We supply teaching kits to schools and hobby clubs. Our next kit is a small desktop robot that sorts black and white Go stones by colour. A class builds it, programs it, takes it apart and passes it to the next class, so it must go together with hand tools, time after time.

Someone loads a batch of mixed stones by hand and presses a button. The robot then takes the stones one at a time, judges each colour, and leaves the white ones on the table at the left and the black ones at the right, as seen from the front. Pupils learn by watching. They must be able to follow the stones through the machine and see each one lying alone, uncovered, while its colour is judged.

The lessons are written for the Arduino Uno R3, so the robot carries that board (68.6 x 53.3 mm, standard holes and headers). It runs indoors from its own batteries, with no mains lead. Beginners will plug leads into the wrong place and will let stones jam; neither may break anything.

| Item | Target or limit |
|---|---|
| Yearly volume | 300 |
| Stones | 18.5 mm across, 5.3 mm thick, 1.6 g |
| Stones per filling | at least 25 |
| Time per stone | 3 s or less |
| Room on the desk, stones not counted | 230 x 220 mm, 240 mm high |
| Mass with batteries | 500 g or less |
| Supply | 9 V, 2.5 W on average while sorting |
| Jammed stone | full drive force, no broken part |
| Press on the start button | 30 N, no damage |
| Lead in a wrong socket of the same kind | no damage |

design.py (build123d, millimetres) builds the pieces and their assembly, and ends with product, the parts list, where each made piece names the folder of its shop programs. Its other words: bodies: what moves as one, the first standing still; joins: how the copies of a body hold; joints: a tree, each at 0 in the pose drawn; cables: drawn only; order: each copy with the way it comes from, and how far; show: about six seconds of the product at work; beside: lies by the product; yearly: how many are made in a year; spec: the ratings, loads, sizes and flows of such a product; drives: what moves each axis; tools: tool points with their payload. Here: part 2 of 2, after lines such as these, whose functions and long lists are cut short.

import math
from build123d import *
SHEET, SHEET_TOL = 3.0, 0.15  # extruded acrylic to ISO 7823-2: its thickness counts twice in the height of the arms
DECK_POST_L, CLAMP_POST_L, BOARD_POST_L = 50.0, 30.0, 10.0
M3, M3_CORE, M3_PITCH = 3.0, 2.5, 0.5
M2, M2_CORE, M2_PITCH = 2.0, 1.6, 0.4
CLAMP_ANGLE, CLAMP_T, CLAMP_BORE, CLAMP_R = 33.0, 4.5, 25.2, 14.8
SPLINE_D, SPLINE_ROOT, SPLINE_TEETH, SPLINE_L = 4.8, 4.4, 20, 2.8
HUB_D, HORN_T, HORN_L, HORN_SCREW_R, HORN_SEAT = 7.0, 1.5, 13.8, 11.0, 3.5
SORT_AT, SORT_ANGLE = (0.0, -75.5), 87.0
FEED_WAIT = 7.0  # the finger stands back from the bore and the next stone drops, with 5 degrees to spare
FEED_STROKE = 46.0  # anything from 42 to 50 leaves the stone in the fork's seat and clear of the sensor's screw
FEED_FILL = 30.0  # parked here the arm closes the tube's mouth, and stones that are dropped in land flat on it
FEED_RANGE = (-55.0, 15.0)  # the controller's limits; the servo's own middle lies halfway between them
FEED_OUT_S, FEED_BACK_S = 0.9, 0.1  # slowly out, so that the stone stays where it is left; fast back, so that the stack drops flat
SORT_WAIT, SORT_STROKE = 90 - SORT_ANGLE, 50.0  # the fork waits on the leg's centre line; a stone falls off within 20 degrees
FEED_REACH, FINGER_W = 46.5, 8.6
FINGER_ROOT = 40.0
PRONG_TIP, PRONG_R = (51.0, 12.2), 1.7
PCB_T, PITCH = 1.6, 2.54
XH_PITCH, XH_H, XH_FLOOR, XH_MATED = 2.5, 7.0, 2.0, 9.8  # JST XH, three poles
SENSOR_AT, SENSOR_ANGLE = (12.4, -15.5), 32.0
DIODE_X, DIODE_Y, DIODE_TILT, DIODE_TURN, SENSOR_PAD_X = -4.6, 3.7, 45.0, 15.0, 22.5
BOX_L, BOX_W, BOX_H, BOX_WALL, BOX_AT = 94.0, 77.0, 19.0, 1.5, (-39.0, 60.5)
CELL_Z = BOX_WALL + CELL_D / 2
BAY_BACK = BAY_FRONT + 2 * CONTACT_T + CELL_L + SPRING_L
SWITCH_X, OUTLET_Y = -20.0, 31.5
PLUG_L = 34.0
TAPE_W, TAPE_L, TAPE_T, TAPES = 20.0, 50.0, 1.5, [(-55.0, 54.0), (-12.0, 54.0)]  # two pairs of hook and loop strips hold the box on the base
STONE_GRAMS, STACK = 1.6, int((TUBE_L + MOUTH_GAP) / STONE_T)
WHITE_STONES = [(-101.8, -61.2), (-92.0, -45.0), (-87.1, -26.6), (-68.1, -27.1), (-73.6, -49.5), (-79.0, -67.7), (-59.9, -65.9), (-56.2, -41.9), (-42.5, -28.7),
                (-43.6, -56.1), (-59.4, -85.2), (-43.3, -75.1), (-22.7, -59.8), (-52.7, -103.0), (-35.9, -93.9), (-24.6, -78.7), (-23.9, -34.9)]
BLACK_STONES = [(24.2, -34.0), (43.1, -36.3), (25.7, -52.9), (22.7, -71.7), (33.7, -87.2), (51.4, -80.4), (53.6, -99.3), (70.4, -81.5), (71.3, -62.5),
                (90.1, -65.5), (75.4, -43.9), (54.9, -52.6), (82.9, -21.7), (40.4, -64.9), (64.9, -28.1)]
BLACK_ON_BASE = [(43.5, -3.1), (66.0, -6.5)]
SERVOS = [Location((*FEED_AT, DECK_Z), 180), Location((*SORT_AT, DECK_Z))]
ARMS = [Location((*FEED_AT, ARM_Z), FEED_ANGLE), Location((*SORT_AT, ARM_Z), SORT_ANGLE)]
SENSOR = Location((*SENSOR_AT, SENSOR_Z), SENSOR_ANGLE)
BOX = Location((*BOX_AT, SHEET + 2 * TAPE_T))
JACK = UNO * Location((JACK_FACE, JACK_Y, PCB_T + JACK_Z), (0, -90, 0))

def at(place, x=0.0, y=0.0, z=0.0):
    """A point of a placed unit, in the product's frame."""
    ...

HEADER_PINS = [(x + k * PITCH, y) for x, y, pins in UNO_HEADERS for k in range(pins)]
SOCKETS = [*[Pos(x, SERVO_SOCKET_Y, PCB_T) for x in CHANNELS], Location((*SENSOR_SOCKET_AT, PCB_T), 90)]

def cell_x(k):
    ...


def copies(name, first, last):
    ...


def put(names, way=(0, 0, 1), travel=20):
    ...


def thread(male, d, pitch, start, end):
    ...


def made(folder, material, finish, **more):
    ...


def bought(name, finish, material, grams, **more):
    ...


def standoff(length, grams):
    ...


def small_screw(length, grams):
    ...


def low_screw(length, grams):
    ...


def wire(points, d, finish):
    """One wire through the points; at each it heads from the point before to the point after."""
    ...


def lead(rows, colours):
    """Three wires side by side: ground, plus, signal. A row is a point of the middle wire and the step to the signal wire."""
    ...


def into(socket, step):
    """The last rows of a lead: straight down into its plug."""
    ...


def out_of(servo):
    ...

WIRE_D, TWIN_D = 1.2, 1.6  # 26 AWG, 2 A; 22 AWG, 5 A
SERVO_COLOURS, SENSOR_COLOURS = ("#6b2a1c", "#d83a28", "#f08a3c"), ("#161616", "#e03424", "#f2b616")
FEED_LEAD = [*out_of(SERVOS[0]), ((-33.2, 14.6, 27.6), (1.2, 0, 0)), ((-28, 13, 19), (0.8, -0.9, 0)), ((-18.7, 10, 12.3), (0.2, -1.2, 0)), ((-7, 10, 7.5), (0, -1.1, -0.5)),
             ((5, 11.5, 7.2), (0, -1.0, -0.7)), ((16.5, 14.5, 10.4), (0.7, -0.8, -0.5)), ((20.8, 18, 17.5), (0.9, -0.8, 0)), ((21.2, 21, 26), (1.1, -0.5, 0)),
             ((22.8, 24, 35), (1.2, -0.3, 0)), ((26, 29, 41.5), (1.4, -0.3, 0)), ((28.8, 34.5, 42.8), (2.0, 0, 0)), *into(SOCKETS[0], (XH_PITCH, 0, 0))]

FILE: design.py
SORT_LEAD = [*out_of(SERVOS[1]), ((1.6, -86, 28.8), (1.1, 0, 0.4)), ((5.2, -82, 24.6), (0.9, -0.2, 0.8)), ((9.2, -72, 22.5), (0.7, -0.1, 1.0)), ((12.9, -58, 18.5), (1.1, -0.2, 0.4)),
             ((14, -46, 19), (1.2, -0.1, 0)), ((16.2, -35, 22.6), (1.1, -0.1, -0.4)), ((20.8, -18, 25.5), (1.1, -0.1, -0.5)), ((22.4, -4, 30.3), (1.1, 0, -0.5)),
             ((24.5, 7, 34.5), (1.1, -0.2, -0.4)), ((28.8, 18, 41), (1.1, -0.3, -0.3)), ((33.5, 27, 44.5), (1.1, -0.5, 0)), ((40.5, 34.5, 43.5), (1.8, -0.5, 0)),
             *into(SOCKETS[1], (XH_PITCH, 0, 0))]
ON_PADS = Vector(0, -PITCH, 0).rotate(Axis.Z, SENSOR_ANGLE)
SENSOR_LEAD = [*[(at(SENSOR, SENSOR_PAD_X + step, 0, PCB_T + WIRE_D / 2), ON_PADS) for step in (0, 2.5)], ((41, -1, 40.8), (0.8, -0.6, 0.9)), ((49.5, -0.5, 33), (0.9, 0, 0.8)),
               ((58.5, 1.5, 21), (1.0, 0, 0.7)), ((65.3, 4, 11), (1.0, 0, 0.6)), ((67.3, 9, 6.8), (1.0, 0, 0.6)), ((63, 13.5, 10), (0.9, 0, 0.8)), ((52, 18.5, 18), (0.6, 0, 1.0)),
               ((38, 23.4, 25), (0.4, 0, 1.1)), ((29, 24, 29), (0.5, 0, 1.1)), ((20, 28.5, 32.5), (0.9, 0.4, 0.7)), ((15, 34.5, 39.5), (1.1, 0.4, 0)), ((12.8, 43, 48.4), (1.2, 0, 0)),
               ((14.5, 53, 51), (1.2, 0.2, 0.2)), ((16.6, 62, 46.5), (0.9, 1.2, 0.6)), *into(SOCKETS[2], (0, XH_PITCH, 0))]
TAG_Y, LUG_Y = BAY_BACK + 3.5, BOX_W / 2 - BOX_WALL - 6.5
PLUG_END = Vector(at(JACK, z=PLUG_L + 0.5))
TWIN_LEAD = [*[(at(BOX, BOX_L / 2 + step, OUTLET_Y, CELL_Z), (0, 0.8, 0)) for step in (-3, 3)], ((35, 91, 16), (0, 0.8, 0)), ((58, 89.5, 18), (0, 0.6, 0.5)), ((73, 90, 20.5), (0, 0.3, 0.75)),
             ((88, 94, 21), (0, 0, 0.8)), ((102, 94.5, 21), (0, 0, 0.8)), ((114, 86.5, 21), (0, 0, 0.8)), (PLUG_END + (6, 5.8, 0), (0, 0, 0.8)),
             *[(PLUG_END + (step, 0, 0), (0, 0, 0.8)) for step in (0.6, 0)]]

STALL = 0.18
SERVO_NAME = "SG90 micro servo 4.8-6 V, 0.18 N m, geared 260:1, with potentiometer"
UNO_NAME = "Arduino Uno R3 controller board, 7-12 V in, 5 V logic"
SENSOR_NAME = "infrared reflection sensor module with LM393, 3.3-5 V 20 mA"
BOX_NAME = "battery holder 6 x AA 9 V with slide switch"
HEADER_NAME = "pin header set 2.54 mm for Uno shields, 10 + 8 + 8 + 6 pins, 3 A"
SWITCH_NAME = "tactile switch 12 x 12 x 7.3, 12 V 50 mA"
PLUG_NAME = "DC plug 5.5 x 2.1, centre positive, 2 A"
ARM_THREAD = {"male": False, "d": M2, "pitch": M2_PITCH, "from": [HORN_SCREW_R, 0, SHEET], "to": [HORN_SCREW_R, 0, 0]}
PINS = copies("Header pin", 1, len(HEADER_PINS))
BELOW, PINCH_WAY = (0, 0, -1), Vector(0, -1, 0).rotate(Axis.Z, CLAMP_ANGLE)

product = {
    "name": "Go stone colour sorting robot kit",
    "yearly": 300,
    "pieces": {
        "Base": made("base", "acrylic", "clear"),
        "Deck": made("deck", "acrylic", "clear"),
        "Feed arm": made("feed_arm", "acrylic", "clear", threads=[ARM_THREAD]),
        "Sorting fork": made("sorting_fork", "acrylic", "clear", threads=[ARM_THREAD]),
        "Tube": made("tube", "acrylic", "clear"),
        "Clamp": made("clamp", "PETG", "white plastic"),
        "Shield": made("shield", "FR4", "black plastic"),
        "Deck post": standoff(DECK_POST_L, 7.0),
        "Clamp post": standoff(CLAMP_POST_L, 3.8),
        "Board post": standoff(BOARD_POST_L, 1.1),
        "Base screw": bought("wafer-head cross-recess screw M3x6, head 5 x 0.9", "zinc steel", "steel", 0.4, threads=[thread(True, M3, M3_PITCH, 0, -6)]),
        "Clamp screw": bought("countersunk cross-recess screw ISO 7046 M3x10", "zinc steel", "steel", 0.55, threads=[thread(True, M3, M3_PITCH, -1.65, -10)]),
        "Board screw": small_screw(5, 0.4),
        "Deck screw": small_screw(8, 0.55),
        "Pinch screw": {"bought": "ISO7045 M3x14"},
        "Pinch nut": {"bought": "ISO4032 M3"},
        "Servo screw": low_screw(14, 0.32),
        "Servo nut": {"bought": "ISO10511 M2"},  # it locks without preload, which the servo's lugs would not bear
        "Horn screw": low_screw(5, 0.14),
        "Arm screw": low_screw(5, 0.14),
        "Servo case": bought(SERVO_NAME, "#1c2fb0 plastic", "PC", 8.6),
        "Servo output": bought(SERVO_NAME, "white plastic", "acetal (POM)", 0.4, threads=[thread(False, M2, M2_PITCH, SPLINE_L, SPLINE_L - 5)]),
        "Horn": bought("single-arm horn for SG90, 20 teeth", "white plastic", "PA6", 0.3),
        # The Uno and the infrared module are one bought unit each; their parts are gathered by colour
        "Controller": bought(UNO_NAME, "#123a6b plastic", "FR4", 12),
        "Controller sockets": bought(UNO_NAME, "black plastic", "PBT-GF30", 8),
        "Controller cans": bought(UNO_NAME, "zinc steel", "steel", 4.7),
        "USB tongue": bought(UNO_NAME, "white plastic", "PBT-GF30", 0.2),
        "Reset button": bought(UNO_NAME, "#d9644a plastic", "PA6", 0.1),
        "Six-pin strip": bought(HEADER_NAME, "black plastic", "PBT-GF30", 0.15),
        "Eight-pin strip": bought(HEADER_NAME, "black plastic", "PBT-GF30", 0.2),
        "Ten-pin strip": bought(HEADER_NAME, "black plastic", "PBT-GF30", 0.25),
        "Header pin": bought(HEADER_NAME, "zinc steel", "brass", 0.04),
        "Servo socket": bought("JST B3B-XH-A socket, 3 A", "white plastic", "PA6", 0.4),
        "Servo plug": bought("JST XHP-3 plug, 3 A", "white plastic", "PA6", 0.3),
        "Sensor socket": bought("JST B3B-XH-A-R socket, red, 3 A", "#d01c1c plastic", "PA6", 0.4),
        "Sensor plug": bought("JST XHP-3-R plug, red, 3 A", "#d01c1c plastic", "PA6", 0.3),
        "Capacitor": bought("electrolytic capacitor 470 uF 10 V, 6.3 x 11", "black plastic", "aluminium", 0.6),
        "Trimmer": bought("trimmer 3362P 10 k", "#1565c8 plastic", "PBT-GF30", 0.5),
        "Start switch": bought(SWITCH_NAME, "black plastic", "PA6", 1.1),
        "Switch stem": bought(SWITCH_NAME, "#e8c020 plastic", "acetal (POM)", 0.1),
        "Button cap": bought("round cap for a 12 x 12 tactile switch", "#f2cf1d plastic", "ABS", 0.4),
        "Sensor board": bought(SENSOR_NAME, "#1b3c5c plastic", "FR4", 1.5),
        "Sensor chips": bought(SENSOR_NAME, "black plastic", "epoxy", 0.2),
        "Sensor lamps": bought(SENSOR_NAME, "white plastic", "epoxy", 0.05),
        "Sensor trimmer": bought(SENSOR_NAME, "#1565c8 plastic", "PBT-GF30", 0.5),
        "Infrared emitter": bought(SENSOR_NAME, "clear", "epoxy", 0.3),
        "Infrared receiver": bought(SENSOR_NAME, "black plastic", "epoxy", 0.3),
        "Hook tape": bought(f"self-adhesive hook tape {TAPE_W:g} wide, {TAPE_L:g} long, {2 * TAPE_T:g} thick when closed", "black plastic", "PA6", 0.5),
        "Loop tape": bought(f"self-adhesive loop tape {TAPE_W:g} wide, {TAPE_L:g} long, {2 * TAPE_T:g} thick when closed", "black plastic", "PA6", 0.5),
        "Battery box": bought(BOX_NAME, "#1c1c1c plastic", "ABS", 22),
        "Cell link": bought(BOX_NAME, "zinc steel", "steel", 1.0),
        "Plus contact": bought(BOX_NAME, "zinc steel", "steel", 0.35),
        "Minus contact": bought(BOX_NAME, "zinc steel", "steel", 0.55),
        "Power switch": bought(BOX_NAME, "black plastic", "PA6", 0.8),
        "Battery lid": bought("lid of the 6 x AA battery holder", "#1c1c1c plastic", "ABS", 8.5),
        "Cell": {"bought": "CELL AA", "grams": 23},
        "Power plug": bought(PLUG_NAME, "black rubber", "PVC", 3.0),
        "Plug barrel": bought(PLUG_NAME, "chrome", "brass", 1.2),
        "White stone": bought("Go stone 18.5 mm, white", "#f0eeee plastic", "melamine", STONE_GRAMS, prop=True),
        "Black stone": bought("Go stone 18.5 mm, black", "#181818 plastic", "melamine", STONE_GRAMS, prop=True),
    },
    "bodies": {
        "frame": ["Base-1"],
        "feed arm": ["Servo output-1", "Horn-1", "Horn screw-1", "Arm screw-1", "Feed arm-1"],
        "sorting fork": ["Servo output-2", "Horn-2", "Horn screw-2", "Arm screw-2", "Sorting fork-1"],
    },
    "joins": [
        ["Tube-1", "Clamp-1", "clamp"],
        *[[part, "Shield-1", "solder"] for part in (*PINS, "Sensor socket-1", "Start switch-1", *copies("Servo socket", 1, 2), *copies("Capacitor", 1, 2), *copies("Trimmer", 1, 2))],
        *[[part, "Controller-1", "solder"] for part in ("Controller sockets-1", "Controller cans-1")],
        ["USB tongue-1", "Controller cans-1", "crimp"],
        ["Reset button-1", "Controller cans-1", "crimp"],  # it travels 0.25 under its crimped cover
        # Pins and plugs are held by spring contacts and friction locks, and pull out by hand
        *[[pin, "Controller sockets-1", "press"] for pin in PINS],
        *[[f"Servo plug-{k}", f"Servo socket-{k}", "press"] for k in (1, 2)],
        ["Sensor plug-1", "Sensor socket-1", "press"],
        ["Plug barrel-1", "Controller sockets-1", "press"],
        ["Button cap-1", "Switch stem-1", "press"],  # it clips over a bead on the stem
        ["Battery lid-1", "Battery box-1", "snap"],
        *[[tape, "Base-1", "glue"] for tape in copies("Hook tape", 1, len(TAPES))],
        *[[tape, "Battery box-1", "glue"] for tape in copies("Loop tape", 1, len(TAPES))],
        *[[f"Loop tape-{k}", f"Hook tape-{k}", "glue"] for k in (1, 2)],  # the hooks hold face to face like a glue, and peel apart by hand
        *[[f"Black stone-{k}", "Base-1", "rests"] for k in (16, 17, 20)],
        *[["White stone-18", f"White stone-{k}", "rests"] for k in (9, 10, 17)],
        *[[f"Black stone-{top}", f"Black stone-{k}", "rests"] for top, under in ((18, (6, 12, 14)), (19, (11, 12, 15)), (20, (15, 17))) for k in under],
    ],
    # The start button, the slide switch and the three trimmers move inside their bought units and have no joint here
    # The arms share one plane and move in turn. Over its whole range the feed arm stays clear of the waiting fork; the fork has the servo's 180 degrees.
    "joints": [
        {"name": "feed", "type": "hinge", "on": "frame", "moves": "feed arm", "at": at(ARMS[0]), "axis": [0, 0, 1], "range": list(FEED_RANGE)},
        {"name": "sort", "type": "hinge", "on": "frame", "moves": "sorting fork", "at": at(ARMS[1]), "axis": [0, 0, 1], "range": [-SORT_ANGLE, 180 - SORT_ANGLE]},
    ],
    "drives": [  # the servo is sold by its stall torque alone; a third of that is taken as lasting
        {"joint": "feed", "by": ["Servo case-1", "Servo output-1"], "rated": STALL / 3, "peak": STALL, "speed": 600},
        {"joint": "sort", "by": ["Servo case-2", "Servo output-2"], "rated": STALL / 3, "peak": STALL, "speed": 600},
    ],
    "tools": [  # the feed arm carries a full stack, the fork pushes one stone
        {"on": "Feed arm-1", "at": at(ARMS[0], FINGER_ROOT, -FINGER_W / 2, SHEET / 2), "payload_kg": round(STACK * STONE_GRAMS / 1000, 3)},
        {"on": "Sorting fork-1", "at": at(ARMS[1], *PRONG_TIP, SHEET / 2), "payload_kg": STONE_GRAMS / 1000},
    ],
    # Rails: the box gives 9 V through its slide switch (which stops everything), the twin lead, the Uno's jack and its 1 A polarity diode to VIN.
    # Logic: the Uno's own regulator gives 5 V, 40 mA, to its processor and the trimmers.
    # Servos and sensor: VIN feeds a 1.1 A, 16 V resettable fuse and an AP63205 on the shield, which gives 5 V, 2 A
    # Each servo takes 0.7 A at stall, or 0.5 A from VIN; they move one at a time. The sensor takes 20 mA and is read while both wait.
    # Feed servo: D9, first white plug. Sorting servo: D10, second white plug. Each has its driver and potentiometer inside.
    # Infrared module: A3, red plug. Start button: D12. Trimmers: A1 shifts the feed arm's zero and A0 the fork's, by 10 degrees each way
    # Each lead comes on its servo, sensor or box with its plug fitted; the order puts the plugs in as pieces
    "cables": [
        *lead(FEED_LEAD, SERVO_COLOURS),
        *lead(SORT_LEAD, SERVO_COLOURS),
        *lead(SENSOR_LEAD, SENSOR_COLOURS),
        wire([at(BOX, cell_x(0), TAG_Y, CELL_Z), at(BOX, SWITCH_X - 3, LUG_Y, CELL_Z)], WIRE_D, "#d83a28 plastic"),
        wire([at(BOX, SWITCH_X + 3, LUG_Y, CELL_Z), *[Vector(p) + step for p, step in TWIN_LEAD]], TWIN_D, "black rubber"),
        wire([at(BOX, cell_x(5), TAG_Y, CELL_Z), at(BOX, cell_x(5) + 1.5, OUTLET_Y - 3.8, CELL_Z), *[Vector(p) - step for p, step in TWIN_LEAD]], TWIN_D, "black rubber"),
    ],
    "beside": [*copies("White stone", 1, len(WHITE_STONES)), *copies("Black stone", 1, len(BLACK_STONES))],
    "order": [
        {"put": ["Base-1"]},
        put([*copies("Deck post", 1, 3), *copies("Board post", 1, 4)]),
        put(copies("Base screw", 1, 7), BELOW),
        put(["Controller-1", "Controller sockets-1", "Controller cans-1", "USB tongue-1", "Reset button-1"]),
        put(copies("Board screw", 1, 4)),
        {"group": "shield", "steps": [
            {"put": ["Shield-1"]},
            put(["Six-pin strip-1", *copies("Eight-pin strip", 1, 2), "Ten-pin strip-1", *PINS], BELOW),
            put([*copies("Servo socket", 1, 2), "Sensor socket-1", *copies("Capacitor", 1, 2), *copies("Trimmer", 1, 2)]),
            put(["Start switch-1", "Switch stem-1"]),
            put(["Button cap-1"])]},
        put(["@shield"]),
        put(copies("Hook tape", 1, len(TAPES))),
        {"group": "box", "steps": [
            {"put": ["Battery box-1", *copies("Cell link", 1, 5), "Plus contact-1", "Minus contact-1", "Power switch-1"]},
            put(copies("Loop tape", 1, len(TAPES)), BELOW)]},
        put(["@box"]),
        {"group": "deck", "steps": [
            {"put": ["Deck-1"]},
            put(copies("Clamp post", 1, 2)),
            put(copies("Deck screw", 5, 6), BELOW),
            put(["Board post-5"], BELOW),
            put(["Deck screw-4"]),
            put(["Sensor board-1", "Sensor chips-1", "Sensor lamps-1", "Sensor trimmer-1", "Infrared emitter-1", "Infrared receiver-1"], BELOW),
            put(["Board screw-5"], BELOW),
            put(["Servo case-1", "Servo output-1"], BELOW),
            put(["Servo case-2", "Servo output-2"], BELOW),
            # Each lock nut is held by long-nose pliers, and its screw is turned only until the case's shoulder bears on the deck.
            put(copies("Servo screw", 1, 4)),
            put(copies("Servo nut", 1, 4), BELOW, 25)]},
        put(["@deck"], travel=40),
        put(copies("Deck screw", 1, 3)),
        put([*copies("Servo plug", 1, 2), "Sensor plug-1"], travel=12),
        # With both servos at their middles, each horn goes on the nearest of the spline's 18 degree steps; the trimmers take up the rest.
        {"group": "feeder", "steps": [{"put": ["Feed arm-1"]}, put(["Horn-1"]), put(["Arm screw-1"])]},
        put(["@feeder"], travel=40),
        {"group": "fork", "steps": [{"put": ["Sorting fork-1"]}, put(["Horn-2"]), put(["Arm screw-2"])]},
        put(["@fork"]),
        put(copies("Horn screw", 1, 2)),
        put(["Clamp-1"]),
        put(copies("Clamp screw", 1, 2)),
        put(["Tube-1"], travel=40),  # down onto a gauge as thick as the mouth's gap
        put(["Pinch nut-1"], -PINCH_WAY, 10),
        put(["Pinch screw-1"], PINCH_WAY),
        put(copies("Cell", 1, 6)),
        put(["Battery lid-1"], travel=10),
        put(["Power plug-1", "Plug barrel-1"], (1, 0, 0)),
        put([*copies("White stone", 1, len(WHITE_STONES)), *copies("Black stone", 1, len(BLACK_STONES) + len(BLACK_ON_BASE))], travel=10),
        put(["White stone-18", *copies("Black stone", 18, 20)], travel=10),
    ],
    # The tube is filled with the feed arm parked under it. A run has as many strokes as the tube holds stones, then the arm parks again.
    # The colour is read while both arms wait. White goes left, black goes right.
    "show": [
        {"move": {"feed": -FEED_FILL, "sort": SORT_WAIT}, "seconds": 0.6},
        {"move": {"feed": -FEED_FILL}, "seconds": 0.4},
        {"move": {"feed": FEED_WAIT}, "seconds": round(FEED_BACK_S * (FEED_FILL + FEED_WAIT) / (FEED_STROKE + FEED_WAIT), 2), "steady": True},
        {"move": {"feed": FEED_WAIT}, "seconds": 0.3},
        *[step for side in (1, -1) for step in (
            {"move": {"feed": -FEED_STROKE}, "seconds": FEED_OUT_S},
            {"move": {"feed": FEED_WAIT}, "seconds": FEED_BACK_S, "steady": True},
            {"move": {"feed": FEED_WAIT}, "seconds": 0.3},
            {"move": {"sort": SORT_WAIT + side * SORT_STROKE}, "seconds": 0.7},
            {"move": {"sort": SORT_WAIT}, "seconds": 0.5})],
    ],
    # Loads: each servo stalled against a stone that has jammed, and a finger hard on the start button.
    "spec": {"grams": 429, "volts": 9, "watts": 2.5,
             "loads": [{"joint": "feed", "newton_metres": STALL}, {"joint": "sort", "newton_metres": STALL}, {"on": "Button cap-1", "newtons": 30, "way": BELOW}]},
}
